**Kick-off: six-rotor cargo delivery drone**

Our parcel service flies from the shore to small islands, where there is often nobody to meet an aircraft. We need a battery drone with six rotors that carries one carton out, lets it go from a low hover and flies home. We will build 40 a year in our own workshop, and our technicians will repair them at the landing sites with hand tools.

**What it must do**
- Carry our carton, 320 × 220 × 170 mm and up to 10 kg. A nearly empty carton must leave as surely as a full one, and the hold must report itself shut before the flight home.
- Run at 44.4 V on our fleet's packs: 22.2 V, 16 Ah, 180 × 75 × 68 mm, 2.05 kg each. They are changed without tools.
- Hover loaded on 4.8 kW, and fly loaded for 12 minutes with a fifth of the charge left.
- Give 147 N of peak thrust at each rotor, for gusts.
- Show the pilot the drop point, and the view ahead.
- Let us stop all motors, from the ground or at the aircraft, whatever the flight computer does.

**Limits**
- 25 kg ready to fly without the carton, since two people lift it.
- Pads are 3 m square and slope up to 10°. It must land there with the carton aboard, sinking at 0.5 m/s.
- It travels in a van with a load space 1.7 m long, 1.7 m wide and 1.1 m high. Its crew readies it by hand.
- Salt air, strong sun and showers, all year.

**Money**
- Aim for 10,000 dollars in parts and workshop time per aircraft, without packs.
- All tooling together should stay under 6,000 dollars.

Processes and suppliers are open.

The designer's answer:

**What the flights ask**

The parts add up to about 28.6 kg, so the loaded aircraft is taken at 38.6 kg. Each rotor then hovers at 38.6 × 9.81 / 6 = 63 N. Two cases size the structure:
- Full thrust, 147 N at one rotor.
- A loaded landing at 0.5 m/s. The legs are estimated at 120 N/mm together, so the peak is 0.5 × √(120,000 / 38.6) = 28 m/s² on top of gravity. I design hung parts for 4 g.

**Lift from a 3 m pad**

1. **Propellers of 762 mm on a radius of 915 mm.** The ideal hover power is 2.8 kW, or about 4.7 kW at 60% efficiency. Propellers of 610 mm would need about 5.9 kW. With the same 153 mm between discs, 914 mm ones would span 3.05 m. These span 2.59 m.
2. **Direct-drive motors of 120 rpm/V.** Peak thrust asks an estimated 4,500 rpm and 5.2 N m, against 6 N m peak. That is 37.5 V of back-EMF plus 65 A × 0.05 Ω, 40.8 V in all. A 100 rpm/V winding would need 45 V before losses. Hover asks 5.2 × 63 / 147 = 2.2 N m, against 2.5 rated. Two 6901 bearings carry each shaft.
3. **Four packs, two in series and two strings.** 1.42 kWh × 0.8 / 4.8 kW gives 14 minutes. One string, though 4.1 kg lighter, would give about 8.

**Arms that go into a van**

4. **Folding arms, not removable ones.** Removable arms mean loose parts and 18 leads to unplug each time. Each arm folds 120° at 420 mm from the centre. The pin leans 10°, so the folded arm's axis crosses its neighbour's joint 67 mm up, where the two need 47 mm.
5. **A threaded collar carries the bending, not the pin.** The joint sees 147 × 0.495 = 73 N m. An M48 × 1.5 collar wedges onto a 2° cone that runs over both halves. It is turned by hand and slid outward. Two friction rings hold a free arm with 2.4 N m.
6. **Carbon tube, 35 mm outside.** The inner tube has a 2 mm wall and sees 147 × 681 / 1,619 mm³ = 62 MPa at the outer root clamp. The outer tube has 1.5 mm and sees 50 MPa where it leaves the joint.
7. **Two 2 mm aluminium plates, 44 mm apart, as the centre frame.** Carbon laminate of equal mass would be about 3.5 mm thick, but dearer to buy and cut. The cost aim decides. Clamps at 125 and 228 mm hold each arm, with about 1.1 kN at the outer one.

**Letting go of any carton**

8. **Two doors under a box, not a hook and line.** A hook needs straps on every carton. One full-width door would strike the ground, while two half doors swing clear of it by 31 mm.
9. **Hooks that feel no load torque.** A hook at each end holds both doors' pins on an arc about its own shaft. The servo meets only friction: 48 N × 0.3 × 20.5 mm = 0.3 N m, against 0.8 rated and 2.4 at stall. It also reports its angle, since the springs alone can shut the doors' switches with the hooks open. Within 5° a hook counts as shut: its arc runs 31° − asin(7/18) = 8° past the farther pin.
10. **A winch lowers and lifts the doors through springs.** Plain closing springs would hold a light carton in. Here the winch pays out, and the doors sink under their own weight. Wound in, four springs pull 9 N each. That takes 4 × 9 × 14 mm = 0.5 N m, against 0.85 rated. Reed switches report both doors shut.
11. **Sloped sills at the box's ends** leave no ledge for the carton. It is loaded through a rear hatch of 250 × 222 mm. A reed switch reports the hatch shut, since the doors' switches would pass an open one. The magnets of all three switches are magnetised across, with their poles along the switch: a disc magnetised through its thickness doesn't close a reed from beside its middle.

**Packs, landing and view**

12. **The packs lie in a perforated bay between frame and box.** They would not fit between the plates. They slide in from the tail, over a low lip, and one strap holds them.
13. **Four splayed legs of 22 × 2 mm carbon tube on two skids.** At 370 N, 252 mm outboard of its socket's mouth, a leg bends at 93 N m / 577 mm³ = 162 MPa. The skids are 840 mm apart and 680 mm long. Even with its mass at arm height the aircraft tips only beyond atan(340 / 695) = 26°.
14. **A camera on the box's nose** pitches from 20° behind straight down to 25° above level, and rolls 15° each way. Its micro servos stall at 0.18 N m. A head of about 0.1 kg with its mass 21 mm off the pivot asks 0.02. The radio's two stub antennas stand up: hung down, they would reach to atan(8/31) = 14° above a level camera's axis.

**Power, leads and stopping**

15. Each arm has its own fuse on a central board. Two supply wires and a signal lead run inside the arm, with 30 mm of slack for the fold. The arming button and the receiver's switched output each short all six motor signals on the board. A hand-held radio stop for the crew, paired with the same receiver, goes out with each aircraft, since the button lies inside the ring of turning propellers. There is no main contactor: the eight battery plugs are the only full isolation.

**Making 40 a year**

- Cover and lower shell: vacuum-formed ASA, which stands sun. An injection mould would break the tooling budget. Forming asks for draft and round edges.
- Plates, bay, box, doors and hooks: laser-cut sheet, folded where needed, with inside radii equal to the thickness.
- Clamps, sockets, pods and latch brackets: milled 6061. Fold parts, posts and hub adapters: turned 6061. Hook shafts: turned 303 stainless.
- Mast, vent hoods, sills, guides, tees and camera parts: printed PA12, with no tools.
- Skid caps: moulded EPDM, on a simple mould. Door springs: coiled 304 wire. Pads and seals: laser-cut ABS and foam. Power board: six-layer FR4.
- Bought: motors, controllers, propellers, cut carbon tube, servos, hinges, connectors, radios and fasteners.
- Against salt: anodising, powder coat and stainless screws. The latch brackets, posts, leg plugs, hanger plates, controller deck and silver hub parts are still bare in the model, and must be anodised.

**Assembly and service**

1. Pin the fold halves together, bond in the tubes, fit the collars, and clamp on the finished pods.
2. Screw posts, clamps and sockets to the lower plate, then add the upper plate with its regulators, radios and fuses. Slide in the arms and pinch them.
3. Fit board and flight controller, and pull the leads.
4. Offer up the lower shell and bolt the bay through it.
5. Hang the riveted box. Fit springs, doors and latches.
6. Bolt in the legs, then fit skids, hatch, packs, cover and propellers.

The box comes off with four screws and four plugs. The board lifts out through the upper plate.

**Check against the brief**

The model that follows still lacks thicker hooks, a second camera, a switch on the hatch's latch and some anodising; these, the pricing and the buyer's answer on weight hold up its release.

- Carton size: met. Its 220 × 170 mm end passes the 250 × 222 mm hatch, and its 320 mm lie between sills 414 mm apart. Carrying 10 kg, and release of full and nearly empty cartons: to be tested.
- Report of a shut hold: provided by reed switches on both doors and the hatch, and by the angles of both hooks' servos; to be tested. The hatch's switch doesn't feel its latch, which the loader must turn: a second switch, closed by the latch's cam, must be added.
- 44.4 V on fleet packs, changed without tools: met with 2 × 22.2 V, though there are eight plugs to turn.
- 4.8 kW and 12 minutes: 4.7 kW and 14 minutes worked out; to be tested.
- 147 N at each rotor: to be tested on a stand. Whether packs near a fifth of their charge still hold the 40.8 V, or 3.4 V a cell, with all six rotors at full thrust must be worked out.
- 25 kg ready to fly: missed, at about 28.6 kg. With the packs out the two lift 28.6 − 8.2 = 20.4 kg: will the buyer take that, or must 3.6 kg come off the structure?
- 3 m pad: met, 2.59 m. Slope of 10°: met for tipping; grip on a wet pad to be tested.
- Loaded landing at 0.5 m/s: to be tested. The 370 N assumes four legs touching at once; on a slope one skid lands first, and its legs' load has to be worked out. In a harder landing the hooks bend before the legs break. Bent hooks can drop a carton, so thicker ones, still to be worked out, must outlast the legs.
- Van: to be tested. It works out at about 1.5 m across and 0.93 m high with blades parked along the arms, but the order of folding all six has still to be tried.
- Drop point: seen from above about 1.5 m, but missed in a lower hover, where the front latch's servo hides it. A second, fixed camera low on a leg must show the ground under the doors; its aim and video input have to be worked out. View ahead: to be tested. The radio's antennas stand atan(50/31) = 58° above a level camera's axis, but come within 12° of it with the camera raised 25°. The link is to be tested too, since the radio's case stands behind them.
- Independent stop: provided from the ground and, by the crew's hand-held radio stop, at the aircraft; both to be tested.
- Salt, sun and showers: to be tested. The cover's vents face slightly upward and, left bare, would admit rain, so glued hoods, open below, cover them. The hoods' mouths have 3 × 78 × 5.5 = 1,290 mm² against the vents' 21 × 38.5 = 810 mm², but cooling has to be tested with them on.
- Readied by hand: the collars need no tool, but whether hand-tight ones stay seated in flight is to be tested.
- Repair with hand tools: box, board, arms and legs unscrew; a repair at a site has still to be tried.
- Cost and tooling: not costed; parts, workshop time and tools must be priced before release. Vacuum forming, folded sheet, aluminium plates and printed nylon serve them.

Weak spots still open: scatter of 0.04 mm between the fold cones leaves about 1 mm of play at the pod, so each pair's cones must be finished together. A heavy carton also throws the doors open before the winch pays out, which stretches the springs to about 18 N. The winch then holds 4 × 18 × 14 mm = 1.0 N m, over its 0.85 rated; that jerk on servo and cords must be worked out.

design.py (build123d, millimetres) builds the pieces and their assembly, and ends with product, the parts list, where each made piece names the folder of its shop programs. Its other words: bodies: what moves as one, the first standing still; joins: how the copies of a body hold; joints: a tree, each at 0 in the pose drawn; after: joints that move first; loose: taken away before the rest moves; stops: copies that meet at the end of a range; couples: gears, screws, belts and cables; springs: their two ends; cables: drawn only; order: each copy with the way it comes from, and how far; show: about six seconds of the product at work; comes_out: pulls right out; carries: the load of its use; yearly: how many are made in a year; spec: the ratings, loads, sizes and flows of such a product; drives: what moves each axis; tools: tool points with their payload; balances: it walks, flies, swims or balances. Part 1 of 4:

FILE: design.py
"""Six-rotor parcel drone. The nose points to -x; the arms fold, and the box drops its parcel through two doors."""
import functools
import math

from build123d import *


# Layout
ARM_Z = 695  # arm axes above the ground
ARM_ANGLES = (30, 90, 150, 210, 270, 330)
FACE_ANGLES = (0, 60, 120, 180, 240, 300)  # the shell's sides, between the arms
ROTOR_R = 915
BLADE_ANGLES = (160, 160, 150, 150, 60, 116)

# Screws: pitch, clearance hole, key, head diameter and height
PITCH = {2: 0.4, 3: 0.5, 4: 0.7, 5: 0.8}
CLEAR = {2: 2.4, 3: 3.4, 4: 4.5, 5: 5.5}
KEY = {2: 1.5, 3: 2.5, 4: 3, 5: 4}
CAP_HEAD = {2: (3.8, 2), 3: (5.5, 3), 4: (7, 4), 5: (8.5, 5)}  # ISO 4762
BUTTON_HEAD = {3: (5.7, 1.65), 4: (7.6, 2.2), 5: (9.5, 2.75)}  # ISO 7380
PAN_HEAD = {2.2: (4.2, 1.8), 2.9: (5.5, 2.4), 3.5: (6.6, 2.9)}  # tapping screws
PILOT = {2.2: 1.7, 2.9: 2.3, 3.5: 2.8}
LOCK_NUT = {3: (5.5, 2.4, 4), 4: (7, 3.2, 5)}  # ISO 10511: flats, hexagon, height
CLINCH = {3: (4.2, 6.3, 1.5), 4: (5.4, 7.9, 2), 5: (6.4, 8.7, 2)}  # self-clinching nuts: hole, body, height
RIVET_HOLE, DOWEL_PRESS = 3.3, 0.02  # holes for m6 dowels are reamed so much under size
SMA_D, SMA_PITCH = 6.35, 0.706  # 1/4-36 antenna thread

# Shell
SHELL_FLAT, SHELL_CORNER = 246, 104  # centre to a side at the seam; corner radius
SHELL_WALL, SHELL_DRAFT, SEAM = 2, 5, 0.5
COVER_H, COVER_TOP_R, COVER_SLOPE, COVER_BLEND, COVER_CREASE = 98, 172, 26, 80, 8
HOOD_ANGLES = (60, 180, 300)
HOOD_H, HOOD_FRONT, HOOD_W, HOOD_L, HOOD_DRAFT, HOOD_CORNER, HOOD_EDGE = 86, 229, 100, 70, 18, 9, 4
VENT_D, VENT_PITCH, VENTS, VENT_Z = 7, 11, 7, 77
VENT_HOOD, VENT_HOOD_YS, VENT_HOOD_WALL = (81, 7), (6, 0.5, -6.5), 1.5  # width and reach; its top at the cover and at its front, and its open foot, from the vents' middle
BOWL_H, BOWL_EDGE = 60, 26
NOTCH_D = 41
COVER_SCREW_T, COVER_SCREW_Z = 44, 20
WHIP_X, WHIP_Y, WHIP_BOSS_D, WHIP_BOSS_H, WHIP_BOSS_DRAFT, WHIP_HOLE = 57, 218, 18, 11, 22, 6.5
SLIT_Y, SLIT_W, SLIT_X, SLIT_TOP = 48, 12, 224, -36
LEG_SLOT = (31, 25)
GROMMET_X, GROMMET_D = 182, 20
INLET_YS, INLET_Z, INLET_D, INLET_RIM = (30, 62), -24, 22, 26  # M22 x 1 inlets in the tail for the two ends of each string
LINK_INLET_X = 198  # two more under the tail for each string, which its fuse links
BUTTON_D = 12  # arming button in the tail
PORT_FACE, PORT_T, PORT_Z, PORT_H, PORT_SAW, PORT_DEPTH = 240, 88, -33, 4, 16, 3  # a sawn slit in the side
PANEL_SIZE, PANEL_Z = (114, 30, 1.6), -20
PANEL_FLAPS = ((-25, 48), (14, 14), (44, 12))  # place and width
STRIP_L, STRIP_T, STRIP_LOW, STRIP_HIGH, STRIP_BOSS = 156, 2, -10, 27, (8, 9)  # lap inside the seam
MAST_R, MAST_FOOT, MAST_HEAD, MAST_H, MAST_WALL, MAST_SCREW_X, MAST_SCREW_Y = 203, 54, 40, 67, 2, 10, 15
MAST_NICHE = (30, 20, 48, 3)  # in its nose face: width at foot and head, height, depth
COAX_HOLE = 10

# Centre frame
PLATE_T, PLATE_GAP = 2, 44
PLATE_FLAT, PLATE_CORNER, PLATE_WAIST, PLATE_WAIST_W, PLATE_EYE = 224, 45, 186, 150, 104
SPOKE_WINDOW_R, SPOKE_WINDOW = 177, (80, 44)
LOWER_WINDOW, UPPER_WINDOW = ((74, 14), (136, 38)), ((104, 26), (136, 38))  # between the arms: radius and half width at each end
BOARD_WAY = 78  # centre to a side of the upper plate's opening, through which the power board lifts out
CLAMP_RS, CLAMP_W, CLAMP_T, CLAMP_BOLT_Y, FRAME_THREAD = (125, 228), 52, 12, 22, 10
CLAMP_SLIT_Z, CLAMP_SLIT, CLAMP_THREAD = 10, 1.5, 12
SOCKET_BODY, SOCKET_BOLTS, SOCKET_EAR, SOCKET_BLEND = (29, 46), (13.5, 19.5), 9.5, 5.5
SOCKET_SEAT, SOCKET_FLOOR, SOCKET_WELL = 16, 4, 10  # the leg's seat, above the arm axes along the leg; the floor and the well of its bolt
POST_X, POST_Y, POST_D, POST_SPIGOT, POST_THREAD = 70, 128, 12, 8, 13
BOARD_FLAT, BOARD_T, BOARD_POST, BOARD_SCREW_R, BOARD_HOLE = 70, 2, 10, 68, 3.2
BOARD_SCREW_ANGLES = (60, 120, 240, 300)
BOARD_PLUS, BOARD_MINUS, BOARD_WIRE_HOLE = (0, 11), (45, 5.5), 4.5  # pads for the battery leads, one of each on either side
BOARD_OUTLET, BOARD_SIGNAL = (72, 5.45, 5), (67, 19, 3)  # each arm's XT90, and its signal socket beside it
BOARD_FEED_R = 46  # the regulators' sockets
BOARD_LINKS = ((-65, 0), (-44, 0))  # motor signals; voltage and the state of the stop line
BOARD_STOPS = ((62, 0), (46, 240))  # radius and angle of the stop line's sockets, for the button and for the receiver
DAMPER_R, DAMPER_D, DAMPER_H = 88, 15, 15  # four soft balls of 0.5 N/mm carry 150 g at 18 Hz; the rotors turn at 40 Hz and more
DAMPER_NECK, DAMPER_HEAD, DAMPER_BORE, DAMPER_WALL = 7.5, (10, 2), 4.5, 1.2
DAMPER_ANGLES = (30, 150, 210, 330)
DECK_SIZE, DECK_T, DECK_WINDOW = (168, 104), PLATE_T, (22, 64)
CONTROLLER, CONTROLLER_CUBE, SOCKET_XS, SOCKET_Y, SOCKET_DEPTH, END_SOCKET_Z = (94, 44, 16), (38, 38, 14), (27, 38), 10, 4, 11
REGULATOR, RECEIVER, MODEM = (26, 50, 14), (26, 50, 10), (42, 70, 18)
UNIT_R, MODEM_R, UNIT_EAR, UNIT_EAR_T = 149, 161, 5, 2
REGULATOR_ANGLES, RECEIVER_ANGLE = (60, 120, 300), 240
FUSE, FUSE_X, FUSE_Y, FUSE_STUDS = (50, 24, 20), 161, 30, 30  # a holder for each string; MIDI fuses have holes 30 apart

# Arms
TUBE_D, INNER_WALL, OUTER_WALL = 35, 2, 1.5  # carbon tube, ground to h8
TUBE_BORE, CLAMP_BORE, TUBE_START = TUBE_D + 0.2, TUBE_D + 0.05, 112  # bonded seats have room for the epoxy
RING_R, RING_NECK = 258, 40
FOLD_R, FOLD_RANGE = 420, 120
FOLD_LEAN = 10  # a folded arm rises over its neighbour's joint
FOLD_D, FOLD_WEB, FOLD_WAY, WAY_BEVEL = 46, 11, 15, (19, 1.2)
FOLD_TAPER = 2  # degrees a side: one cone runs over fork and tongue, and the collar seats on both
PIN_D, PIN_L, PIN_Y, KNUCKLE_R, KNUCKLE_ROOM, KNUCKLE_BLEND = 6, 24, 14.5, 6.5, 9.5, 3.1  # hinge under the collar
TONGUE_T, FORK_GAP, FORK_CUTTER = 12, 12.2, 45
BUSH_D, BUSH_GRIP, BUSH_SLIT = 8, 0.04, 0.6  # two friction bushes hold a folded arm with 2.4 N m; its weight asks 1.4 at a tilt of 15 degrees
FORK_L, FORK_NECK, FORK_SCREW_X, FOLD_SCREW = 86, (-60, -42, 41), -73, 4
THREAD_D, THREAD_PITCH, THREAD_X, THREAD_RELIEF = 48, 1.5, (-29, -16), (-32, -29, 45.5)
ORING_GROOVE, ORING_CORD = (-38.5, -36.4, 45.55), 1.5  # a greased ring 45 x 1.5, squeezed by 12 %
TONGUE_L, TONGUE_D, TONGUE_NECK, TONGUE_SCREW_X = 62, 43, (21, 37, 39.5), 50
COLLAR_X, COLLAR_D, COLLAR_STEP, COLLAR_TRAVEL = (-42, 20), 53, (8, 49), 66
COLLAR_KNURL = (-36, -2)
COLLAR_THREAD_X, COLLAR_RELIEF = (-30.5, -17), (-17, -13, 48.5)  # a turn to spare when the cone has seated

# Pods and rotors
POD_D, POD_TOP, POD_BOTTOM, POD_WALL, POD_ROOF = 96, 19, -18, 1.8, 3
POD_TAIL, POD_BLEND, POD_NECK_D, POD_END, POD_SEAT, POD_WAY = -62, 14, 40, -116, -68, 25
POD_RING_D, POD_RING_L, POD_LUG, POD_LUG_Y, POD_LUG_BLEND = 44, 17, (30, 14), 25.5, 6.5
POD_BORE, POD_THREAD = CLAMP_BORE, 8
POD_SLIT, POD_SLIT_SAW, POD_SLIT_END, POD_PIN_X = 1.5, 50, -100, POD_END + POD_RING_L / 2
LEAD_IN = 0.5
POD_BOSS_R, POD_BOSS_D, POD_BOSS_ANGLES, POD_CORNER, POD_COVER_T = 43, 7, (0, 120, 240), 6.5, 1.5
LEAD_X, LEAD_SLOT = -33, (15, 7)
ESC, ESC_X = (50, 40, 17), -12
ESC_INLET, ESC_SIGNAL_Z, ESC_PHASE = (4.5, 10), 15, (6, 4)  # its sockets: pitch from the middle and height
LAMP_X, LAMP_Y, LAMP_D = 32, 17, 12
MOTOR_D, MOTOR_H, MOTOR_PCD, MOTOR_SHAFT = 97, 44, 45, 12
STATOR_D, STATOR_Z, SLOTS, MAGNETS = 81, (14, 34), 36, 40
MOTOR_BEARING, MOTOR_BEARING_ZS = (24, 6), (3, 30)  # two 6901
ADAPTER_D, ADAPTER_H, PROP_PCD, PROP_BORE, PROP_HUB, PROP_CAP_T = 31, 23, 21, 10, (40, 7), 3
PROP_D, BLADE_STEPS = 762, 16
BLADE = (  # radius, chord, thickness, angle, rise
    (13, 27, 6, 0, 0), (28, 27, 5.6, 1, 0), (50, 32, 5, 13, -1), (85, 51, 5, 22, -3), (130, 64, 5, 19, -3), (190, 61, 4.4, 13, 0),
    (255, 50, 3.4, 10, 4), (320, 35, 2.4, 8, 9), (362, 22, 1.6, 7, 12), (PROP_D / 2, 8, 1, 7, 14))

# Landing gear
LEG_D, LEG_WALL, SKID_WALL = 22, 2, 1.5  # carbon tube
LEG_X, LEG_SPLAY, LEG_L = 108, 21, 726
LEG_PLUG_L, LEG_PLUG_RIM, LEG_PLUG_THREAD, LEG_PLUG_BORE = 30, 2, 14, 14
LEG_END = SOCKET_SEAT - LEG_PLUG_RIM
LEG_BORE = LEG_D + 0.1
SKID_Y, SKID_L, SKID_BORE = 420, 680, LEG_D + 0.4  # room for the epoxy
CAP_D, CAP_L, CAP_END, CAP_GROOVE = 34, 50, 7, (31, 4)
CAP_GROOVES = (13, 37)
TEE_D, TEE_L, TEE_H, TEE_SLIT, TEE_EAR_X, TEE_EAR_Z, TEE_EAR = 29, 52, 52, 1.5, 20, 45, (11, 13)
SKID_Z = CAP_D / 2
LEG_Y = SKID_Y - (ARM_Z - SKID_Z) * math.tan(math.radians(LEG_SPLAY))  # where the leg passes the arm axes' height
TEE_SEAT = (ARM_Z - SKID_Z) / math.cos(math.radians(LEG_SPLAY)) + LEG_END - LEG_L

# Battery bay
BAY_L, BAY_W, BAY_H, BAY_T, BAY_TOP_L, BAY_BAND, BAY_FLANGE = 292, 240, 150, 1.5, 208, 48, 23
HANGER_X, DRIVER_HOLE = 128, 5.5
HANGER_PLATE, HANGER_T = 40, 2  # spreads a hanger's load under the roof
ROSETTE_HOLE, ROSETTE_R = 7.5, 10
ROSETTE_XS, ROSETTE_ZS, ROSETTE_YS = (-81, -27, 27, 81), (25, 57, 92, 124), (-84, -42, 0, 42, 84)
BAY_SLOT_X, BAY_SLOT = 54, (110, 6)  # upright slots between the rosettes
BAND_FLANGE, BAND_RIVET_X, BAND_RIVET_ZS = 20, 134, (15, 37)
TRAY_Z, TRAY_SIDE, TRAY_FRONT, TRAY_RIVET_XS, TRAY_RIVET_Z = 60, 20, 77, (-96, 0, 96), 12
TRAY_HOLE, TRAY_HOLE_YS, TRAY_HOLE_ZS, TRAY_WINDOW = 8, (38, 59, 80, 101), (37, 50, 63), (52, 150)
TRAY_LIP, TRAY_LIP_YS = 10, (27, 88)  # at the tail, either side of the strap; a pack is lifted over it
END_TAB, END_TAB_Y, END_RIVET_XS, END_RIVET_Y = (30, 40), 100, (113, 125), 108  # the ends' tabs under the tray, riveted beside the packs: width and reach
BRACE_TAB, BRACE_RIVET_YS, BRACE_RIVET_Z = (22.5, 21), (96, 107), 72  # the brace's tabs on the tray's front: width and height
GUIDE, GUIDE_WALL, GUIDE_FLARE, GUIDE_PLAY = (262, 13, 18), 1.2, (14, 5), 1  # rails beside the packs
PACK, PACKS, PAD_T, CUSHION, STRAP = (68, 180, 75), 4, 2, (70, 3), (50, 1.2)
TRAY_X = (-BAY_L / 2, -BAY_L / 2 + BAY_T + CUSHION[1] + PACKS * PACK[0])

# Parcel box
BOX_L, BOX_W, BOX_H, BOX_T = 454, 316, 298, 1
BOX_Z = ARM_Z - BOWL_H - BAY_H - BOX_H
WALL_FLANGE, WALL_RIVET_X, WALL_RIVET_ZS, WALL_RIVET_Y = 20, 216, (30, 108, 186, 264), 90
SILL_L, SILL_TOP, SILL_WALL, SILL_EDGE, SILL_BAYS = 300, 47, 1.2, 0.8, 4  # a slope of 67 degrees over each end wall's lower flange
DRAIN_Y, DRAIN_Z, DRAIN = -125, 14, (16, 4)  # a slot in the front wall
ROOF_LAP, ROOF_RIVET_XS, ROOF_RIVET_Z = 20, (-180, -90, 0, 90, 180), BOX_H - 12
HINGE_L, HINGE_W, HINGE_KNUCKLE, HINGE_PIN, HINGE_HOLE = 40, 25, 4.2, 2.2, (7.5, 13)
HINGE_XS = (172, 0, -172)
DOOR_L, DOOR_GAP, DOOR_RIB, DOOR_RANGE = 432, 2, 18, 90
HINGE_Y, HINGE_Z = BOX_W / 2 - BOX_T - HINGE_KNUCKLE / 2, BOX_T + HINGE_KNUCKLE / 2
SEAL = (8, 290, 3)  # soft open-cell foam, squeezed to 2.1
HORN_X, HORN_L, HORN_H, HORN_FOOT, HORN_T, HORN_SCREWS, HORN_THREAD = 214, 42, 42, 17, 8, (8, 26), 8
HORN_PIN_D, HORN_PIN_L, HORN_PIN_DEPTH = 5, 32, 12  # the pins stand 8 beyond the hooks
LATCH_DROP, LATCH_RANGE, CATCH_R, CATCH_Y = 20, 95, 18, 7
CATCH_Z = -LATCH_DROP - math.sqrt(CATCH_R**2 - CATCH_Y**2)
HOOK_T, HOOK_HUB, HOOK_FINGER, HOOK_ARM, HOOK_FLATS = 3, 16, 5.5, 7, (8, 6)
HOOK_ANGLES, HOOK_TIP = (-55, -31, 47), 2  # tip, end of the ramp and root, from straight down
HOOK_TAIL, HOOK_TOE, HOOK_TAIL_W = 39, 10, 6  # by its tail the hook is turned by hand when the power is off
LATCH_T, LATCH_TAB, LATCH_SCREW_YS, LATCH_SCREW_Z, LATCH_POST, LATCH_THREAD = 6, 41, (-12, 34), 34, 10, 10
LATCH_NOTCH, LATCH_NOTCH_Y = (28, 16), -20  # room for the doors' pins
LATCH_BUSH, SHAFT_HEAD, SHAFT_PLAY = (10, 12, 18), (16, 9), 0.2  # bore, outside, flange
SPLINE_ROOT, SPLINE_PLAY, SPLINE_CHIP_ROOM, SHAFT_BORE = 0.9, 0.03, 1.8, 4.3  # a spline's root as a part of its diameter
SERVO = dict(length=66, width=30, ears=83, ear_t=4, holes=(75, 17.8), hole=5.5, up=15, down=41, axis=16.5, boss=(18, 2), spline=(8, 6), teeth=15)
SERVO_SEAT = 28.5  # wall to the ears
SPRING_X, SPRING_Y, SPRING_EYE = 197, 135, (10, 4)  # each end of each door hangs on a spring, and that on a cord from the winch
SPRING_D, SPRING_WIRE, SPRING_COILS, SPRING_FREE, SPRING_L = 12, 1.2, 48, 80, 110  # wound in, 9 N each: 1.4 times what lifts a door. Paid out, none
CORD_D, CORD_RING, CORD_OFFSET = 1, (10, 1), 4.5  # a cord falls so far beyond its eye in the roof
WINCH = dict(length=40.4, width=20, ears=54.5, ear_t=2.5, holes=(49.5, 10), hole=4.4, up=10, down=26.7, axis=10.1, boss=(13, 1.6), spline=(5.9, 3.8), teeth=25)
DRUM_D, DRUM_RIM, DRUM_GROOVE, DRUM_WEB, WINCH_RANGE = 27, 33, 3, 1, 240  # it pays out 59 mm: 30 for the springs and 29 for the doors
NODE, NODE_X, NODE_SOCKET, NODE_PITCH = (30, 56, 12), -185, (9, 4.5), 18  # on the roof; all of the box's leads plug into it
BLANK_Y, BLANK_Z, BLANK_D = 111, 136, 12  # a plugged hole in the front wall
HATCH_OPENING, HATCH_Z, HATCH_LAP, HATCH_HINGE_Z, HATCH_RANGE = (250, 222), 160, 9, 70, 160  # loading hatch
HATCH_AXIS_Y, TURN_LATCH_Y = HATCH_OPENING[0] / 2 + 3, -HATCH_OPENING[0] / 2 + 20
TURN_BARREL, TURN_BARREL_L, TURN_CAM, TURN_WING, TURN_RANGE = (16, 13.5), 9, (30, 12, 2), (32, 4, 20), 90  # quarter-turn latch, M16 x 1 with flats
REED, REED_Y = (7, 24, 6), 75
HATCH_SWITCH, HATCH_MAGNET_Y = (-139, 252), -129  # beside the hatch's free edge; its magnet and the doors' are magnetised across, poles along the switch
RANGER, RANGER_Y, RANGER_Z = (20, 36, 14), -80, 5  # at the foot of the rear wall, with nothing under it
CLIP_Y, CLIP_ZS, CLIP_RISE, CONDUIT = 149, (55, 215), 5.5, (8, 6, 30, 290)  # conduit: outside, bore, from and to
PARCEL, PARCEL_DROP = (320, 220, 170), 500  # it is let go from a low hover

# Camera
BRACKET_L, BRACKET_W, BRACKET_WALL, BRACKET_TOP = 153, 84, 3, BOX_H - 2
BRACKET_SIDE = ((0, 0), (0, -41), (-58, -41), (-74, -30), (-83, -30), (-109, -81), (-147, -19), (-BRACKET_L, -19), (-BRACKET_L, 0))
BRACKET_SCREW_Y, BRACKET_SCREW_ZS = 32, (-11, -32)
PIVOT_X, PIVOT_Z, PITCH_RANGE, ROLL_RANGE = -109, -57, (-20, 115), 15
HOUSING_L, HOUSING_W, HOUSING_Z, HOUSING_CORNER, HOUSING_WALL = 66, 69, (-38, 19), 9, 2
LID_SCREWS = ((-25, 11), (25, 11))
MICRO = dict(length=22.8, width=12.2, ears=32.3, ear_t=2.5, holes=(27.8, 0), hole=2.3, up=6.8, down=15.9, axis=6.1, boss=(11.6, 4), spline=(4.8, 3))
SERVO_HORN, SERVO_HORN_PLAY = (7, 4, 11, 1.5), 0.2  # hub, width and reach of the arm, thickness
ROLL_Z, CAMERA_X, CAMERA_BODY, CAMERA_LENS, CRADLE_WALL = -21, -13, 19, (24, 26), 1.6
LEAD_HOLE, LEAD_HOLE_X, LEAD_HOLE_Y = 14, -35, -8  # for the leads, in bracket and housing
PIVOT_SLEEVE = (5, 3.2, 8)
RADIO, RADIO_X, RADIO_SCREWS, STUB_Y = (86, 54, 42), -108, 50, 15

BELOW = (Align.CENTER, Align.CENTER, Align.MAX)
ABOVE = (Align.CENTER, Align.CENTER, Align.MIN)
SIDES = (1, -1)


def tan(degrees):
    return math.tan(math.radians(degrees))


def polar(radius, degrees):
    return radius * math.cos(math.radians(degrees)), radius * math.sin(math.radians(degrees))


def four(x, y):
    return [(a * x, b * y) for b in SIDES for a in SIDES]


def facing(point, z, x=None):
    """A place at point whose z axis points along z."""
    return Location(Plane(point, x_dir=x, z_dir=z))


def turned(outside, inside=(), axis=Axis.Z):
    """A round body from its outside and its bore, each a row of (place along the axis, diameter)."""
    inside = inside or [(outside[0][0], 0), (outside[-1][0], 0)]
    with BuildPart() as body:
        with BuildSketch(Plane((0, 0, 0), x_dir=axis.direction, z_dir=(0, 1, 0))):
            with BuildLine():
                Polyline([(along, d / 2) for along, d in [*outside, *inside[::-1]]], close=True)
            make_face()
        revolve(axis=axis)
    return body.part


def recess(groove):
    """The ring that a groove (from, to, diameter) takes out of a piece turned about x."""
    start, end, d = groove
    return turned([(start, 2 * d), (end, 2 * d)], [(start, d), (end, d)], Axis.X)


def tapped(d, depth):
    """The room of a blind tapped hole, drilled three pitches deeper than its thread."""
    core, drilled = d - PITCH[d], depth + 3 * PITCH[d]
    return turned([(-drilled, core), (-depth, core), (-depth, d), (0, d)])


def flange(start, out, up, length, height, t):
    """A square bend of inside radius t with its leg. It begins at start on the sheet's outer face and runs along out x up."""
    with BuildPart() as leg:
        with BuildSketch(Plane(start, x_dir=out, z_dir=Vector(out).cross(Vector(up)))):
            with Locations((0, 2 * t)):
                Circle(2 * t)
                Circle(t, mode=Mode.SUBTRACT)
            Rectangle(2 * t, 2 * t, align=Align.MIN, mode=Mode.INTERSECT)
            with Locations((t, 2 * t)):
                Rectangle(t, height - 2 * t, align=Align.MIN)
        extrude(amount=length / 2, both=True)
    return leg.part


# ---------------------------------------------------------------- shell


def six_sided(flat, corner):
    with BuildSketch() as outline:
        RegularPolygon(flat, 6, major_radius=False, rotation=30)
        fillet(outline.vertices(), corner)
    return outline.sketch


def shell_prism(inset, height):
    """The shell's drafted sides, from the seam up or down."""
    inset /= math.cos(math.radians(SHELL_DRAFT))
    with BuildPart() as prism:
        extrude(six_sided(SHELL_FLAT - inset, SHELL_CORNER - inset), amount=abs(height), dir=(0, 0, math.copysign(1, height)), taper=SHELL_DRAFT)
    return prism.part


def on_wall(angle, t, z):
    """A place on the outside of the shell's side at that angle, t along it and z from the seam."""
    normal = polar(1, math.copysign(SHELL_DRAFT, z))
    return Rot(0, 0, angle) * facing((SHELL_FLAT - abs(z) * tan(SHELL_DRAFT), t, z), (normal[0], 0, normal[1]), (0, 1, 0))


COVER_SCREWS = [on_wall(a, s * COVER_SCREW_T, COVER_SCREW_Z) for a in FACE_ANGLES for s in SIDES]
VENT_PLACES = [Rot(0, 0, a) * facing((HOOD_FRONT + (HOOD_H - VENT_Z) * tan(HOOD_DRAFT), (k - VENTS // 2) * VENT_PITCH, VENT_Z), (1, 0, tan(HOOD_DRAFT))) for a in HOOD_ANGLES for k in range(VENTS)]
VENT_HOODS = [Rot(0, 0, a) * facing((HOOD_FRONT + (HOOD_H - VENT_Z) * tan(HOOD_DRAFT), 0, VENT_Z), (1, 0, tan(HOOD_DRAFT)), (0, 1, 0)) for a in HOOD_ANGLES]
MAST_SCREWS = [(-MAST_R - MAST_SCREW_X, s * MAST_SCREW_Y) for s in SIDES]
MAST_WAY = (-MAST_R - MAST_SCREW_X, 0)
LINK_INLET_YS = (FUSE_Y - FUSE_STUDS / 2, FUSE_Y + FUSE_STUDS / 2)
INLETS = [p for s in SIDES for p in [*(facing((LINK_INLET_X, s * y, -BOWL_H), (0, 0, -1)) for y in LINK_INLET_YS), *(on_wall(0, s * y, INLET_Z) for y in INLET_YS)]]
GROMMET_PLACE = facing((-GROMMET_X, 0, -BOWL_H), (0, 0, -1))
BUTTON_PLACE = on_wall(0, 0, INLET_Z)
PORT_SAW_AT = on_wall(PORT_FACE, PORT_T, PORT_Z).position + Vector(*polar(PORT_SAW / 2 - PORT_DEPTH, PORT_FACE))
NOTCH_PLACES = [Rot(0, 0, a) * facing((SHELL_FLAT + NOTCH_D * 0.55, 0, 0), (1, 0, 0)) for a in ARM_ANGLES]
LEG_SLOTS = four(LEG_X, LEG_Y + (BOWL_H - SHELL_WALL) * tan(LEG_SPLAY))


@functools.cache
def cover_body(inset):
    """The cover as a full body: its outside, or with inset its inside."""
    top, shoulder, reach = COVER_H - inset, COVER_TOP_R - inset * tan(COVER_SLOPE / 2), 1.2 * SHELL_FLAT
    with BuildPart() as hood:
        foot = COVER_H / 2
        grow = (HOOD_H - foot) * tan(HOOD_DRAFT) - inset / math.cos(math.radians(HOOD_DRAFT))
        with BuildSketch(Plane.XY.offset(foot)):
            with Locations((HOOD_FRONT - HOOD_L / 2, 0)):
                RectangleRounded(HOOD_L + 2 * grow, HOOD_W + 2 * grow, HOOD_CORNER + grow)
        extrude(amount=HOOD_H - foot - inset, taper=HOOD_DRAFT)
        fillet(hood.edges().group_by(Axis.Z)[-1], HOOD_EDGE - inset)
    with BuildPart() as body:
        with BuildSketch(Plane.XZ) as dome:
            Polygon((0, 0), (reach, 0), (reach, top - (reach - shoulder) * tan(COVER_SLOPE)), (shoulder, top), (0, top), align=None)
            fillet(dome.vertices().sort_by_distance((shoulder, top))[0], COVER_BLEND - inset)
        revolve(axis=Axis.Z)
        add(shell_prism(inset, 1.1 * COVER_H), mode=Mode.INTERSECT)
        fillet([e for e in body.edges() if e.bounding_box().min.Z > COVER_H / 3 and e.bounding_box().max.Z < 0.8 * COVER_H], COVER_CREASE - inset)
        with Locations([Rot(0, 0, a) for a in HOOD_ANGLES]):
            add(hood.part)
    return body.part


@functools.cache
def bowl_body(inset):
    """The lower shell as a full body: its outside, or with inset its inside."""
    rise, floor = BOWL_EDGE - 2, inset - BOWL_H - WHIP_BOSS_H
    tip = WHIP_BOSS_D - 2 * inset * tan(45 - WHIP_BOSS_DRAFT / 2)
    with BuildPart() as boss:
        Cone(tip / 2, tip / 2 + rise * tan(WHIP_BOSS_DRAFT), rise, align=ABOVE)
        fillet(boss.edges().group_by(Axis.Z)[0], 2 * SHELL_WALL - inset)
    with BuildPart() as body:
        add(shell_prism(inset, inset - BOWL_H))
        fillet(body.edges().group_by(Axis.Z)[0], BOWL_EDGE - inset)
        with Locations([(x, y, floor) for x, y in four(WHIP_X, WHIP_Y)]):
            add(boss.part)
    return body.part


def arm_notches():
    with Locations(NOTCH_PLACES):
        Cylinder(NOTCH_D / 2, NOTCH_D / 2, align=BELOW, mode=Mode.SUBTRACT)


def through_wall(places, d):
    with Locations(places):
        Cylinder(d / 2, 3 * SHELL_WALL, mode=Mode.SUBTRACT)


def make_cover():
    outside, inside = cover_body(0), cover_body(SHELL_WALL)
    with BuildPart() as cover:
        add(outside)
        add(inside, mode=Mode.SUBTRACT)
        split(bisect_by=Plane.XY.offset(SEAM))
        arm_notches()
        through_wall(COVER_SCREWS, CLEAR[3])
        through_wall(VENT_PLACES, VENT_D)
        through_wall([(0, 0, COVER_H)], BUTTON_D + 0.5)
        through_wall([(*p, HOOD_H) for p in MAST_SCREWS], CLEAR[3])
        through_wall([(*MAST_WAY, HOOD_H)], COAX_HOLE)
    return cover.part


def make_vent_hood():
    """It keeps rain off a row of vents. Its back lies on z = 0, with y up, and its foot is open."""
    (wide, reach), (top, front, foot) = VENT_HOOD, VENT_HOOD_YS
    fall = (top - front) / reach
    with BuildPart() as hood:
        for inset, mode in ((0, Mode.ADD), (VENT_HOOD_WALL, Mode.SUBTRACT)):
            roof, out = top - inset * math.hypot(1, fall), reach - inset
            with BuildSketch(Plane.YZ):
                Polygon((foot, 0), (roof, 0), (roof - out * fall, out), (foot, out), align=None)
            extrude(amount=wide / 2 - inset, both=True, mode=mode)
    return hood.part


def make_lower_shell():
    outside, inside = bowl_body(0), bowl_body(SHELL_WALL)
    with BuildPart() as shell:
        add(outside)
        add(inside, mode=Mode.SUBTRACT)
        arm_notches()
        with BuildSketch(Plane.XY.offset(SLIT_TOP)):
            with Locations(LEG_SLOTS):
                SlotOverall(*LEG_SLOT, rotation=90)
            with Locations([(-SHELL_FLAT, s * SLIT_Y) for s in SIDES]):  # air inlets in the nose
                SlotOverall(2 * (SHELL_FLAT - SLIT_X), SLIT_W)
        extrude(amount=-BOWL_H, mode=Mode.SUBTRACT)
        through_wall([(*p, -BOWL_H) for p in four(POST_X, POST_Y)], POST_SPIGOT + 0.5)
        through_wall([GROMMET_PLACE], GROMMET_D)
        through_wall([(*p, -BOWL_H - WHIP_BOSS_H) for p in four(WHIP_X, WHIP_Y)], WHIP_HOLE)
        through_wall([BUTTON_PLACE], BUTTON_D + 0.5)
        through_wall(INLETS, INLET_D + 0.5)
        with Locations(PORT_SAW_AT):
            Cylinder(PORT_SAW / 2, PORT_H, mode=Mode.SUBTRACT)
    return shell.part


def make_lap_strip():
    """Glued inside the lower shell; it laps the seam and takes the cover's screws."""
    face = SHELL_FLAT - SHELL_WALL / math.cos(math.radians(SHELL_DRAFT))
    line = [(face - abs(z) * tan(SHELL_DRAFT), z) for z in (STRIP_LOW, 0, STRIP_HIGH)]
    with BuildPart() as strip:
        with BuildSketch(Plane.XZ):
            Polygon(*line, *[(x - STRIP_T, z) for x, z in line[::-1]], align=None)
        extrude(amount=STRIP_L / 2, both=True)
        with Locations([p * Pos(0, 0, -SHELL_WALL - 1) for p in COVER_SCREWS[:2]]):
            Cylinder(STRIP_BOSS[0] / 2, STRIP_BOSS[1] - 1, align=BELOW)
            Hole(PILOT[2.9] / 2, STRIP_BOSS[1])
    return strip.part


def make_service_panel():
    length, height, t = PANEL_SIZE
    with BuildPart() as panel:
        with BuildSketch():
            RectangleRounded(length, height, 4)
        extrude(amount=t)
        with BuildSketch(Plane.XY.offset(t)):
            for x, width in PANEL_FLAPS:
                with Locations((x, 0)):
                    RectangleRounded(width, height - 8, 2)
        extrude(amount=-0.6, mode=Mode.SUBTRACT)
    return panel.part


def make_mast():
    """It stands on the nose hood; its heel is cut back to clear the dome."""
    heel = MAST_R - COVER_TOP_R - (COVER_H - HOOD_H) / tan(COVER_SLOPE) - 1
    (foot, head, high, deep), lean = MAST_NICHE, (MAST_FOOT - MAST_HEAD) / 2 / MAST_H
    nose = Plane((-(MAST_FOOT + MAST_HEAD) / 4, 0, MAST_H / 2), x_dir=(0, -1, 0), z_dir=(-1, 0, lean))
    with BuildPart() as mast:
        for inset, mode in ((0, Mode.ADD), (MAST_WALL, Mode.SUBTRACT)):
            for z, size in ((0, MAST_FOOT), (MAST_H - inset, MAST_HEAD)):
                with BuildSketch(Plane.XY.offset(z)):
                    RectangleRounded(size - 2 * inset, size - 2 * inset, 5 - inset)
            loft(mode=mode)
        for grow, mode in ((MAST_WALL, Mode.ADD), (0, Mode.SUBTRACT)):
            with BuildSketch(nose) as niche:
                Polygon((-foot / 2, -high / 2), (foot / 2, -high / 2), (head / 2, high / 2), (-head / 2, high / 2), align=None)
                fillet(niche.vertices(), 2)
                offset(amount=grow)
            extrude(amount=-deep - grow, mode=mode)
        with Locations([(-MAST_SCREW_X, s * (MAST_SCREW_Y + 3.5)) for s in SIDES]):
            Box(8, 14, 12, align=ABOVE)
        with Locations([(-MAST_SCREW_X, s * MAST_SCREW_Y) for s in SIDES]):
            Hole(PILOT[2.9] / 2, 12)
        with Locations((-MAST_SCREW_X, 0, MAST_H)):
            Hole(COAX_HOLE / 2, 2 * MAST_WALL)
        with BuildSketch(Plane.XZ):
            Polygon((heel, 0), (MAST_FOOT, 0), (MAST_FOOT, (MAST_FOOT - heel) * tan(COVER_SLOPE)), align=None)
        extrude(amount=MAST_FOOT, both=True, mode=Mode.SUBTRACT)
    return mast.part


RING_OUTSIDE = [(0, RING_NECK), (11, RING_NECK), (11, RING_NECK + 4), (14, RING_NECK + 4), (23, RING_NECK - 2)]
RING_INSIDE = [(0, TUBE_BORE), (22.5, TUBE_BORE), (23, TUBE_BORE + 1)]


def make_arm_ring():
    with BuildPart() as ring:
        add(turned(RING_OUTSIDE, RING_INSIDE))
    return ring.part


# ---------------------------------------------------------------- centre frame

CLAMP_BOLTS = [tuple((Rot(0, 0, a) * Pos(r, s * CLAMP_BOLT_Y)).position)[:2] for a in ARM_ANGLES for r in CLAMP_RS for s in SIDES]  # the first of each pair lies on the slit
LEG_SOCKET_BOLTS = [(x + u, y + v) for x, y in four(LEG_X, LEG_Y) for u, v in four(*SOCKET_BOLTS)]
FRAME_BOLTS = CLAMP_BOLTS + LEG_SOCKET_BOLTS
CLOCKING_SCREWS = [polar(CLAMP_RS[0], a) for a in ARM_ANGLES]  # at the tubes' inner ends, where they aren't bent
BOARD_SCREWS = [polar(BOARD_SCREW_R, a) for a in BOARD_SCREW_ANGLES]
DAMPERS = [polar(DAMPER_R, a) for a in DAMPER_ANGLES]
UNITS = [(Rot(0, 0, a) * Pos(UNIT_R, 0), REGULATOR) for a in REGULATOR_ANGLES] + [(Rot(0, 0, RECEIVER_ANGLE) * Pos(UNIT_R, 0), RECEIVER), (Rot(0, 0, 180) * Pos(MODEM_R, 0), MODEM)]
UNITS += [(Pos(FUSE_X, s * FUSE_Y) * Rot(0, 0, 90), FUSE) for s in SIDES]
UNIT_SCREWS = [tuple((place * Pos(0, s * (size[1] / 2 + UNIT_EAR))).position)[:2] for place, size in UNITS for s in SIDES]
CONTROLLER_SCREWS = [(0, s * (CONTROLLER[1] / 2 + UNIT_EAR)) for s in SIDES]


def centre_plate(window_size):
    (near, narrow), (far, wide) = window_size
    with BuildSketch() as window:
        Polygon((near, -narrow), (far, -wide), (far, wide), (near, narrow), align=None)
        fillet(window.vertices(), 10)
    with BuildSketch() as plate:
        add(six_sided(PLATE_FLAT, PLATE_CORNER))
        with Locations([(s * PLATE_FLAT, 0) for s in SIDES]):
            RectangleRounded(2 * (PLATE_FLAT - PLATE_WAIST), PLATE_WAIST_W, 20, mode=Mode.SUBTRACT)
        fillet([v for v in plate.vertices() if abs(v.X) > PLATE_FLAT - 1 and abs(v.Y) < PLATE_WAIST_W / 2 + 1], 6)
        with PolarLocations(SPOKE_WINDOW_R, 6, ARM_ANGLES[0]):
            RectangleRounded(*SPOKE_WINDOW, 12, mode=Mode.SUBTRACT)
        with PolarLocations(0, 6):
            add(window.sketch, mode=Mode.SUBTRACT)
        with Locations(FRAME_BOLTS):
            Circle(CLEAR[4] / 2, mode=Mode.SUBTRACT)
    return plate.sketch


def make_lower_plate():
    with BuildPart() as plate:
        extrude(centre_plate(LOWER_WINDOW), amount=PLATE_T)
        with BuildSketch():
            Circle(PLATE_EYE / 2)
            with Locations(four(LEG_X, LEG_Y + (PLATE_GAP + PLATE_T) / 2 * tan(LEG_SPLAY))):
                SlotOverall(LEG_D + 4, LEG_D + 1, rotation=90)
            with Locations([(s * (PLATE_WAIST + LOWER_WINDOW[1][0]) / 2, 0) for s in SIDES]):
                SlotOverall(84, 26, rotation=90)
        extrude(amount=PLATE_T, mode=Mode.SUBTRACT)
        with Locations(four(POST_X, POST_Y)):
            Hole(CLEAR[5] / 2)
        with Locations(BOARD_SCREWS):
            Hole(CLEAR[3] / 2)
    return plate.part


def make_upper_plate():
    with BuildPart() as plate:
        extrude(centre_plate(UPPER_WINDOW), amount=PLATE_T)
        extrude(six_sided(BOARD_WAY, 12).rotate(Axis.Z, ARM_ANGLES[0]), amount=PLATE_T, mode=Mode.SUBTRACT)
        with Locations(CLOCKING_SCREWS):
            Hole(CLEAR[4] / 2)
        with Locations(DAMPERS):
            Hole(DAMPER_NECK / 2)
        with Locations(four(LEG_X, LEG_Y - (PLATE_GAP + PLATE_T) / 2 * tan(LEG_SPLAY))):  # the legs' bolts
            Hole(SOCKET_WELL / 2 + 1)
        with Locations(UNIT_SCREWS):
            Hole(CLINCH[3][0] / 2)
    return plate.part


def make_root_clamp():
    """A slit ring, screwed to both plates. The screw across its slit pinches the tube, and one in its crown clocks it."""
    top = PLATE_GAP / 2
    with BuildPart() as clamp:
        with BuildSketch():
            RectangleRounded(CLAMP_W, PLATE_GAP, 1)
            Circle(CLAMP_BORE / 2, mode=Mode.SUBTRACT)
        extrude(amount=CLAMP_T / 2, both=True)
        chamfer(clamp.edges().filter_by(GeomType.CIRCLE).sort_by(SortBy.RADIUS)[-2:], LEAD_IN)
        with Locations((0, CLAMP_SLIT_Z)):
            Box(CLAMP_W, CLAMP_SLIT, CLAMP_T, align=(Align.MIN, Align.CENTER, Align.CENTER), mode=Mode.SUBTRACT)
        blind, pinch = tapped(4, FRAME_THREAD), tapped(4, CLAMP_THREAD)
        with Locations([facing((a * CLAMP_BOLT_Y, b * top, 0), (0, b, 0)) for a, b in ((1, -1), (-1, -1), (-1, 1))]):
            add(blind, mode=Mode.SUBTRACT)
        with Locations(facing((CLAMP_BOLT_Y, CLAMP_SLIT_Z - CLAMP_SLIT / 2, 0), (0, 1, 0))):
            add(pinch, mode=Mode.SUBTRACT)
            Cylinder(CLEAR[4] / 2, top, align=ABOVE, mode=Mode.SUBTRACT)
        with Locations(facing((0, 0, 0), (0, 1, 0))):
            Cylinder(4 / 2, top, align=ABOVE, mode=Mode.SUBTRACT)
    return clamp.part


LEG_IN_SOCKET = Rot(LEG_SPLAY, 0, 0)  # z runs up the leg


def make_leg_socket():
    with BuildPart() as socket:
        with BuildSketch() as outline:
            RectangleRounded(*SOCKET_BODY, 6)
            with Locations(four(*SOCKET_BOLTS)):
                Circle(SOCKET_EAR / 2)
            offset(amount=SOCKET_BLEND)
            offset(amount=-SOCKET_BLEND)
        extrude(amount=PLATE_GAP / 2, both=True)
        thread = tapped(4, FRAME_THREAD)
        with Locations([facing((*p, s * PLATE_GAP / 2), (0, 0, s)) for p in four(*SOCKET_BOLTS) for s in SIDES]):
            add(thread, mode=Mode.SUBTRACT)
        with Locations(LEG_IN_SOCKET * Pos(0, 0, SOCKET_SEAT)):
            Cylinder(LEG_BORE / 2, 2 * PLATE_GAP, align=BELOW, mode=Mode.SUBTRACT)
        with Locations(LEG_IN_SOCKET * Pos(0, 0, SOCKET_SEAT + SOCKET_FLOOR)):
            Cylinder(SOCKET_WELL / 2, PLATE_GAP, align=ABOVE, mode=Mode.SUBTRACT)
            Hole(CLEAR[5] / 2)
    return socket.part


POST_L = BOWL_H - SHELL_WALL - PLATE_GAP / 2 - PLATE_T
POST_OUTSIDE = [(0.1 - SHELL_WALL, POST_SPIGOT), (0, POST_SPIGOT), (0, POST_D), (POST_L - 0.5, POST_D), (POST_L, POST_D - 1)]


def make_bay_post():
    """Its spigot passes through the shell, so that the bay's screw bears on metal."""
    with BuildPart() as post:
        add(turned(POST_OUTSIDE))
        Hole((5 - PITCH[5]) / 2)
        with Locations((0, 0, POST_OUTSIDE[0][0]), (0, 0, POST_L)):
            Hole(5 / 2, POST_THREAD)
    return post.part


def make_power_board():
    with BuildPart() as board:
        with BuildSketch():
            RegularPolygon(BOARD_FLAT, 6, major_radius=False)
        extrude(amount=BOARD_T)
        with Locations(BOARD_SCREWS):
            Hole(BOARD_HOLE / 2)
        with Locations([(x, s * y) for x, y in (BOARD_PLUS, BOARD_MINUS) for s in SIDES]):
            Hole(BOARD_WIRE_HOLE / 2)
    return board.part


def make_controller_deck():
    with BuildPart() as deck:
        with BuildSketch():
            RectangleRounded(*DECK_SIZE, 9)
            RectangleRounded(CONTROLLER[0] - 20, CONTROLLER[1] - 14, 8, mode=Mode.SUBTRACT)
            with Locations([(s * (CONTROLLER[0] + DECK_SIZE[0] - 4) / 4, 0) for s in SIDES]):
                RectangleRounded(*DECK_WINDOW, 8, mode=Mode.SUBTRACT)
        extrude(amount=DECK_T)
        with Locations(DAMPERS):
            Hole(DAMPER_NECK / 2)
        with Locations(CONTROLLER_SCREWS):
            Hole(CLINCH[3][0] / 2)
    return deck.part


# ---------------------------------------------------------------- arms

INNER_TUBE_L = FOLD_R - FOLD_WEB - TUBE_START
OUTER_TUBE_L = ROTOR_R + POD_SEAT - FOLD_R - FOLD_WEB
PIN_AXIS = (0, *polar(1, 90 + FOLD_LEAN))
INNER_TUBE_HOLES = [(CLAMP_RS[0] - TUBE_START, (0, 0, 1), 4.1), (FOLD_R + FORK_SCREW_X - TUBE_START, PIN_AXIS, FOLD_SCREW + 0.1)]  # place, side, diameter
OUTER_TUBE_HOLES = [(TONGUE_SCREW_X - FOLD_WEB, PIN_AXIS, FOLD_SCREW + 0.1), (OUTER_TUBE_L + POD_PIN_X - POD_SEAT, (0, 0, -1), 4.1)]


def tube(d, wall, length, holes=()):
    with BuildPart() as body:
        with BuildSketch(Plane.YZ):
            Circle(d / 2)
            Circle(d / 2 - wall, mode=Mode.SUBTRACT)
        extrude(amount=length)
        for x, side, hole in holes:
            with Locations(facing((x, 0, 0), side)):
                Cylinder(hole / 2, d, align=ABOVE, mode=Mode.SUBTRACT)
    return body.part


def make_inner_tube():
    return tube(TUBE_D, INNER_WALL, INNER_TUBE_L, INNER_TUBE_HOLES)


def make_outer_tube():
    return tube(TUBE_D, OUTER_WALL, OUTER_TUBE_L, OUTER_TUBE_HOLES)


def hinge_plan(side):
    """A half of the fold seen along its pin: end face, knuckle, and the bevel that is the folded stop."""
    far, bevel = 2 * FORK_L, 90 - FOLD_RANGE / 2
    with BuildSketch() as plan:
        Polygon((0, PIN_Y), (0, -far), (side * far, -far), (side * far, PIN_Y + far * tan(bevel)), align=None)
        with Locations((0, PIN_Y)):
            Circle(KNUCKLE_R)
        fillet([v for v in plan.vertices() if abs(math.hypot(v.X, v.Y - PIN_Y) - KNUCKLE_R) < 0.01 and side * v.X > -0.01], KNUCKLE_BLEND)
    return plan.sketch


def knuckle_room(height):
    with Locations([facing((0, PIN_Y, s * height / 2), (0, 0, s)) for s in SIDES]):
        Cylinder(KNUCKLE_ROOM, FOLD_D, align=ABOVE, mode=Mode.SUBTRACT)


def on_cone(x):
    """The place along the fold and the diameter of its cone there."""
    return x, FOLD_D - 2 * (x - THREAD_X[1]) * tan(FOLD_TAPER)


FORK_OUTSIDE = [(-FORK_L, FOLD_D - 2), (1 - FORK_L, FOLD_D), (FORK_NECK[1], FOLD_D), (FORK_NECK[1], THREAD_D), (THREAD_X[1] - 1, THREAD_D), on_cone(THREAD_X[1]), on_cone(KNUCKLE_R + 0.5)]
FORK_INSIDE = [(-FORK_L, TUBE_BORE + 1), (0.5 - FORK_L, TUBE_BORE), (-FOLD_WEB, TUBE_BORE), (-FOLD_WEB, WAY_BEVEL[0]), (WAY_BEVEL[1] - FOLD_WEB, FOLD_WAY), (KNUCKLE_R + 0.5, FOLD_WAY)]
TONGUE_OUTSIDE = [on_cone(-KNUCKLE_R - 0.5), on_cone(TONGUE_NECK[0] + 1), (TONGUE_NECK[0] + 3, TONGUE_D), (TONGUE_L - 1, TONGUE_D), (TONGUE_L, TONGUE_D - 2)]
TONGUE_INSIDE = [(-KNUCKLE_R - 0.5, FOLD_WAY), (FOLD_WEB - WAY_BEVEL[1], FOLD_WAY), (FOLD_WEB, WAY_BEVEL[0]), (FOLD_WEB, TUBE_BORE), (TONGUE_L - 0.5, TUBE_BORE), (TONGUE_L, TUBE_BORE + 1)]
COLLAR_OUTSIDE = [(COLLAR_X[0], COLLAR_D - 2), (COLLAR_X[0] + 1, COLLAR_D), (COLLAR_STEP[0], COLLAR_D), (COLLAR_STEP[0] + 4, COLLAR_STEP[1]), (COLLAR_X[1] - 1, COLLAR_STEP[1]), (COLLAR_X[1], COLLAR_STEP[1] - 2)]
COLLAR_MOUTH = [(COLLAR_X[0], THREAD_D + 1.4), (COLLAR_X[0] + 1.5, THREAD_D + 0.2), (COLLAR_THREAD_X[0], THREAD_D + 0.2)]
COLLAR_SEAT = [on_cone(COLLAR_RELIEF[1]), on_cone(COLLAR_X[1])]


def make_fold_fork():
    with BuildPart() as fork:
        add(turned(FORK_OUTSIDE, FORK_INSIDE, Axis.X))
        add([recess(g) for g in (FORK_NECK, ORING_GROOVE, THREAD_RELIEF)], mode=Mode.SUBTRACT)
        extrude(hinge_plan(-1), amount=FOLD_D, both=True, mode=Mode.INTERSECT)
        knuckle_room(PIN_L)
        with Locations((FORK_CUTTER / 2 - KNUCKLE_ROOM, PIN_Y)):
            Cylinder(FORK_CUTTER / 2, FORK_GAP, mode=Mode.SUBTRACT)
        with Locations((0, PIN_Y)):
            Hole((PIN_D - DOWEL_PRESS) / 2)
        with Locations((FORK_SCREW_X, 0)):
            Cylinder(FOLD_SCREW / 2, FOLD_D, align=ABOVE, mode=Mode.SUBTRACT)
    return fork.part


def make_fold_tongue():
    with BuildPart() as tongue:
        add(turned(TONGUE_OUTSIDE, TONGUE_INSIDE, Axis.X))
        add(recess(TONGUE_NECK), mode=Mode.SUBTRACT)
        extrude(hinge_plan(1), amount=FOLD_D, both=True, mode=Mode.INTERSECT)
        knuckle_room(TONGUE_T)
        with Locations((0, PIN_Y)):
            Hole(BUSH_D / 2)
        with Locations((TONGUE_SCREW_X, 0)):
            Cylinder(FOLD_SCREW / 2, FOLD_D, align=ABOVE, mode=Mode.SUBTRACT)
    return tongue.part


def make_fold_collar():
    """Its thread wedges it onto the cone of both halves, and frees it again. It is seated when its mouth is flush with the fork's shoulder."""
    start, end, relief = COLLAR_RELIEF
    thread = [(COLLAR_THREAD_X[0], THREAD_D), (start, THREAD_D), (start, relief), (end, relief)]
    with BuildPart() as collar:
        add(turned(COLLAR_OUTSIDE, COLLAR_MOUTH + thread + COLLAR_SEAT, Axis.X))
    return collar.part


MOTOR_SCREWS = [polar(MOTOR_PCD / 2, 45 + 90 * k) for k in range(4)]
PROP_SCREWS = [polar(PROP_PCD / 2, 45 + 90 * k) for k in range(4)]
POD_SCREWS = [polar(POD_BOSS_R, a) for a in POD_BOSS_ANGLES]

POD_PINCH = (POD_PIN_X, POD_LUG_Y)
LAMPS = [(LAMP_X, s * LAMP_Y) for s in SIDES]
POD_SAW_Y = TUBE_D / 2 + POD_SLIT_SAW / 2 - 5


def pod_plan():
    with BuildSketch() as plan:
        Circle(POD_D / 2)
        Rectangle(-POD_TAIL, POD_NECK_D + 2, align=(Align.MAX, Align.CENTER))
        fillet([v for v in plan.vertices() if POD_TAIL + 1 < v.X < 0 and abs(v.Y) > 1], POD_BLEND)
    return plan.sketch


def pod_room():
    with BuildSketch() as room:
        Circle(POD_D / 2 - POD_WALL)
        with Locations(POD_SCREWS):
            Circle(POD_BOSS_D / 2, mode=Mode.SUBTRACT)
        fillet(room.vertices().filter_by(lambda v: abs(v.Y) > 0.01), POD_CORNER)
    return room.sketch


def pod_ring():
    """The clamp at the pod's mouth, with its lug, seen along the arm."""
    with BuildSketch() as ring:
        Circle(POD_RING_D / 2)
        Rectangle(*POD_LUG, align=(Align.MIN, Align.CENTER))
        fillet([v for v in ring.vertices() if 0 < v.X < POD_LUG[0] - 1], POD_LUG_BLEND - 3.4)
    return ring.sketch


def make_pod():
    with BuildPart() as pod:
        extrude(pod_plan().moved(Pos(0, 0, POD_BOTTOM)), amount=POD_TOP - POD_BOTTOM)
        with Locations(facing((POD_END, 0, 0), (1, 0, 0))):
            Cylinder(POD_NECK_D / 2, POD_TAIL - POD_END, align=ABOVE)
        extrude(Plane.YZ.offset(POD_END) * pod_ring(), amount=POD_RING_L)
        extrude(pod_room().moved(Pos(0, 0, POD_BOTTOM)), amount=POD_TOP - POD_BOTTOM - POD_ROOF, mode=Mode.SUBTRACT)
        add(turned([(POD_END, POD_BORE + 2 * LEAD_IN), (POD_END + LEAD_IN, POD_BORE), (POD_SEAT, POD_BORE), (POD_SEAT, POD_WAY), (-POD_D / 3, POD_WAY)], axis=Axis.X), mode=Mode.SUBTRACT)
        with BuildSketch():
            SlotCenterPoint((POD_END, POD_SAW_Y), (POD_SLIT_END, POD_SAW_Y), POD_SLIT_SAW)
        extrude(amount=POD_SLIT / 2, both=True, mode=Mode.SUBTRACT)
        with BuildSketch(Plane.XY.offset(POD_TOP)):
            with Locations((LEAD_X, 0)):
                SlotOverall(*LEAD_SLOT, rotation=90)
            with Locations(MOTOR_SCREWS):
                Circle(CLEAR[4] / 2)
        extrude(amount=-POD_ROOF, mode=Mode.SUBTRACT)
        with Locations(POD_PINCH):
            Hole(4 / 2)
            Cylinder(CLEAR[4] / 2, POD_RING_D, align=ABOVE, mode=Mode.SUBTRACT)
        with Locations((POD_PIN_X, 0)):
            Cylinder(4 / 2, POD_NECK_D, align=BELOW, mode=Mode.SUBTRACT)
        thread = tapped(3, POD_THREAD)
        with Locations([facing((*p, POD_BOTTOM), (0, 0, -1)) for p in POD_SCREWS]):
            add(thread, mode=Mode.SUBTRACT)
    return pod.part


def make_pod_cover():
    with BuildPart() as cover:
        Cylinder(POD_D / 2, POD_COVER_T, align=ABOVE)
        with Locations(POD_SCREWS):
            Hole(CLEAR[3] / 2)
        with Locations(LAMPS):
            Hole((LAMP_D + 0.3) / 2)
    return cover.part


ADAPTER_OUTSIDE = [(0, ADAPTER_D), (ADAPTER_H - 0.5, ADAPTER_D), (ADAPTER_H, ADAPTER_D - 1), (ADAPTER_H, PROP_BORE - 0.05), (ADAPTER_H + 4.5, PROP_BORE - 0.05), (ADAPTER_H + 5, PROP_BORE - 1.05)]
ADAPTER_PILOT = (MOTOR_SHAFT + 0.05, 4)


def make_hub_adapter():
    """It centres on the motor's shaft, and its spigot centres the propeller."""
    with BuildPart() as adapter:
        add(turned(ADAPTER_OUTSIDE))
        Hole(ADAPTER_PILOT[0] / 2, ADAPTER_PILOT[1])
        with Locations(PROP_SCREWS):
            Hole(CLEAR[4] / 2)
    return adapter.part


def make_hub_cap():
    with BuildPart() as cap:
        Cylinder(ADAPTER_D / 2 + 1, PROP_CAP_T, align=ABOVE)
        with Locations(PROP_SCREWS):
            Hole(CLEAR[4] / 2)
    return cap.part


# ---------------------------------------------------------------- landing gear


def make_leg():
    return tube(LEG_D, LEG_WALL, LEG_L)


LEG_PLUG_D = LEG_D - 2 * LEG_WALL - 0.2  # room for the epoxy
LEG_PLUG_OUTSIDE = [(0, LEG_D - 2), (0.9, LEG_D - 0.2), (LEG_PLUG_RIM, LEG_D - 0.2), (LEG_PLUG_RIM, LEG_PLUG_D), (LEG_PLUG_L - LEAD_IN, LEG_PLUG_D), (LEG_PLUG_L, LEG_PLUG_D - 2 * LEAD_IN)]


def make_leg_plug():
    """Bonded into the leg's upper end; one bolt draws it onto the seat of its socket."""
    with BuildPart() as plug:
        add(turned(LEG_PLUG_OUTSIDE))
        Hole(5 / 2)
        with Locations((0, 0, LEG_PLUG_THREAD)):
            Cylinder(LEG_PLUG_BORE / 2, LEG_PLUG_L, align=ABOVE, mode=Mode.SUBTRACT)
    return plug.part


def make_skid():
    return tube(LEG_D, SKID_WALL, SKID_L - 2 * CAP_END)


def make_tee():
    """It is bonded to the skid, and slit so that two bolts pinch the leg."""
    ear_d, ear_t = TEE_EAR
    with BuildPart() as tee:
        Cylinder(TEE_D / 2, TEE_L, rotation=(0, 90, 0))
        Cylinder(TEE_D / 2 - 0.3, TEE_H, align=ABOVE)
        with BuildSketch(Plane.XZ):
            with Locations((0, TEE_EAR_Z)):
                SlotCenterToCenter(2 * TEE_EAR_X, ear_d)
        extrude(amount=ear_t / 2, both=True)
        Cylinder(SKID_BORE / 2, TEE_L, rotation=(0, 90, 0), mode=Mode.SUBTRACT)
        add(turned([(TEE_SEAT, LEG_D), (TEE_H - LEAD_IN, LEG_D), (TEE_H, LEG_D + 2 * LEAD_IN)]), mode=Mode.SUBTRACT)
        Box(2 * TEE_L, TEE_SLIT, TEE_H, align=ABOVE, mode=Mode.SUBTRACT)
        with Locations([facing((s * TEE_EAR_X, 0, TEE_EAR_Z), (0, 1, 0)) for s in SIDES]):
            Hole(CLEAR[4] / 2)
    return tee.part


CAP_BORE = LEG_D - 0.8


def make_skid_cap():
    root, width = CAP_GROOVE
    grooves = [p for z in CAP_GROOVES for p in ((z - width / 2 - 1, CAP_D), (z - width / 2 + 0.5, root), (z + width / 2 - 0.5, root), (z + width / 2 + 1, CAP_D))]
    with BuildPart() as cap:
        add(turned([(0, CAP_D), *grooves, (CAP_L, CAP_D)]))
        fillet(cap.edges().group_by(Axis.Z)[0] + cap.edges().group_by(Axis.Z)[-1], 3)
        with Locations((0, 0, CAP_END)):
            Cylinder(CAP_BORE / 2, CAP_L, align=ABOVE, mode=Mode.SUBTRACT)
    return cap.part


# ---------------------------------------------------------------- battery bay


def rosettes(places):
    with BuildSketch() as holes:
        with Locations(places):
            Circle(ROSETTE_HOLE / 2)
            with PolarLocations(ROSETTE_R, 6):
                Circle(ROSETTE_HOLE / 2)
    return holes.sketch


BAND_RIVETS = [(s * BAND_RIVET_X, z) for s in SIDES for z in BAND_RIVET_ZS]
TRAY_RIVETS = [(x, TRAY_Z + TRAY_RIVET_Z) for x in TRAY_RIVET_XS]
END_RIVETS = [p for x in END_RIVET_XS for p in four(x, END_RIVET_Y)]
BRACE_RIVETS = [(s * y, BRACE_RIVET_Z) for s in SIDES for y in BRACE_RIVET_YS]
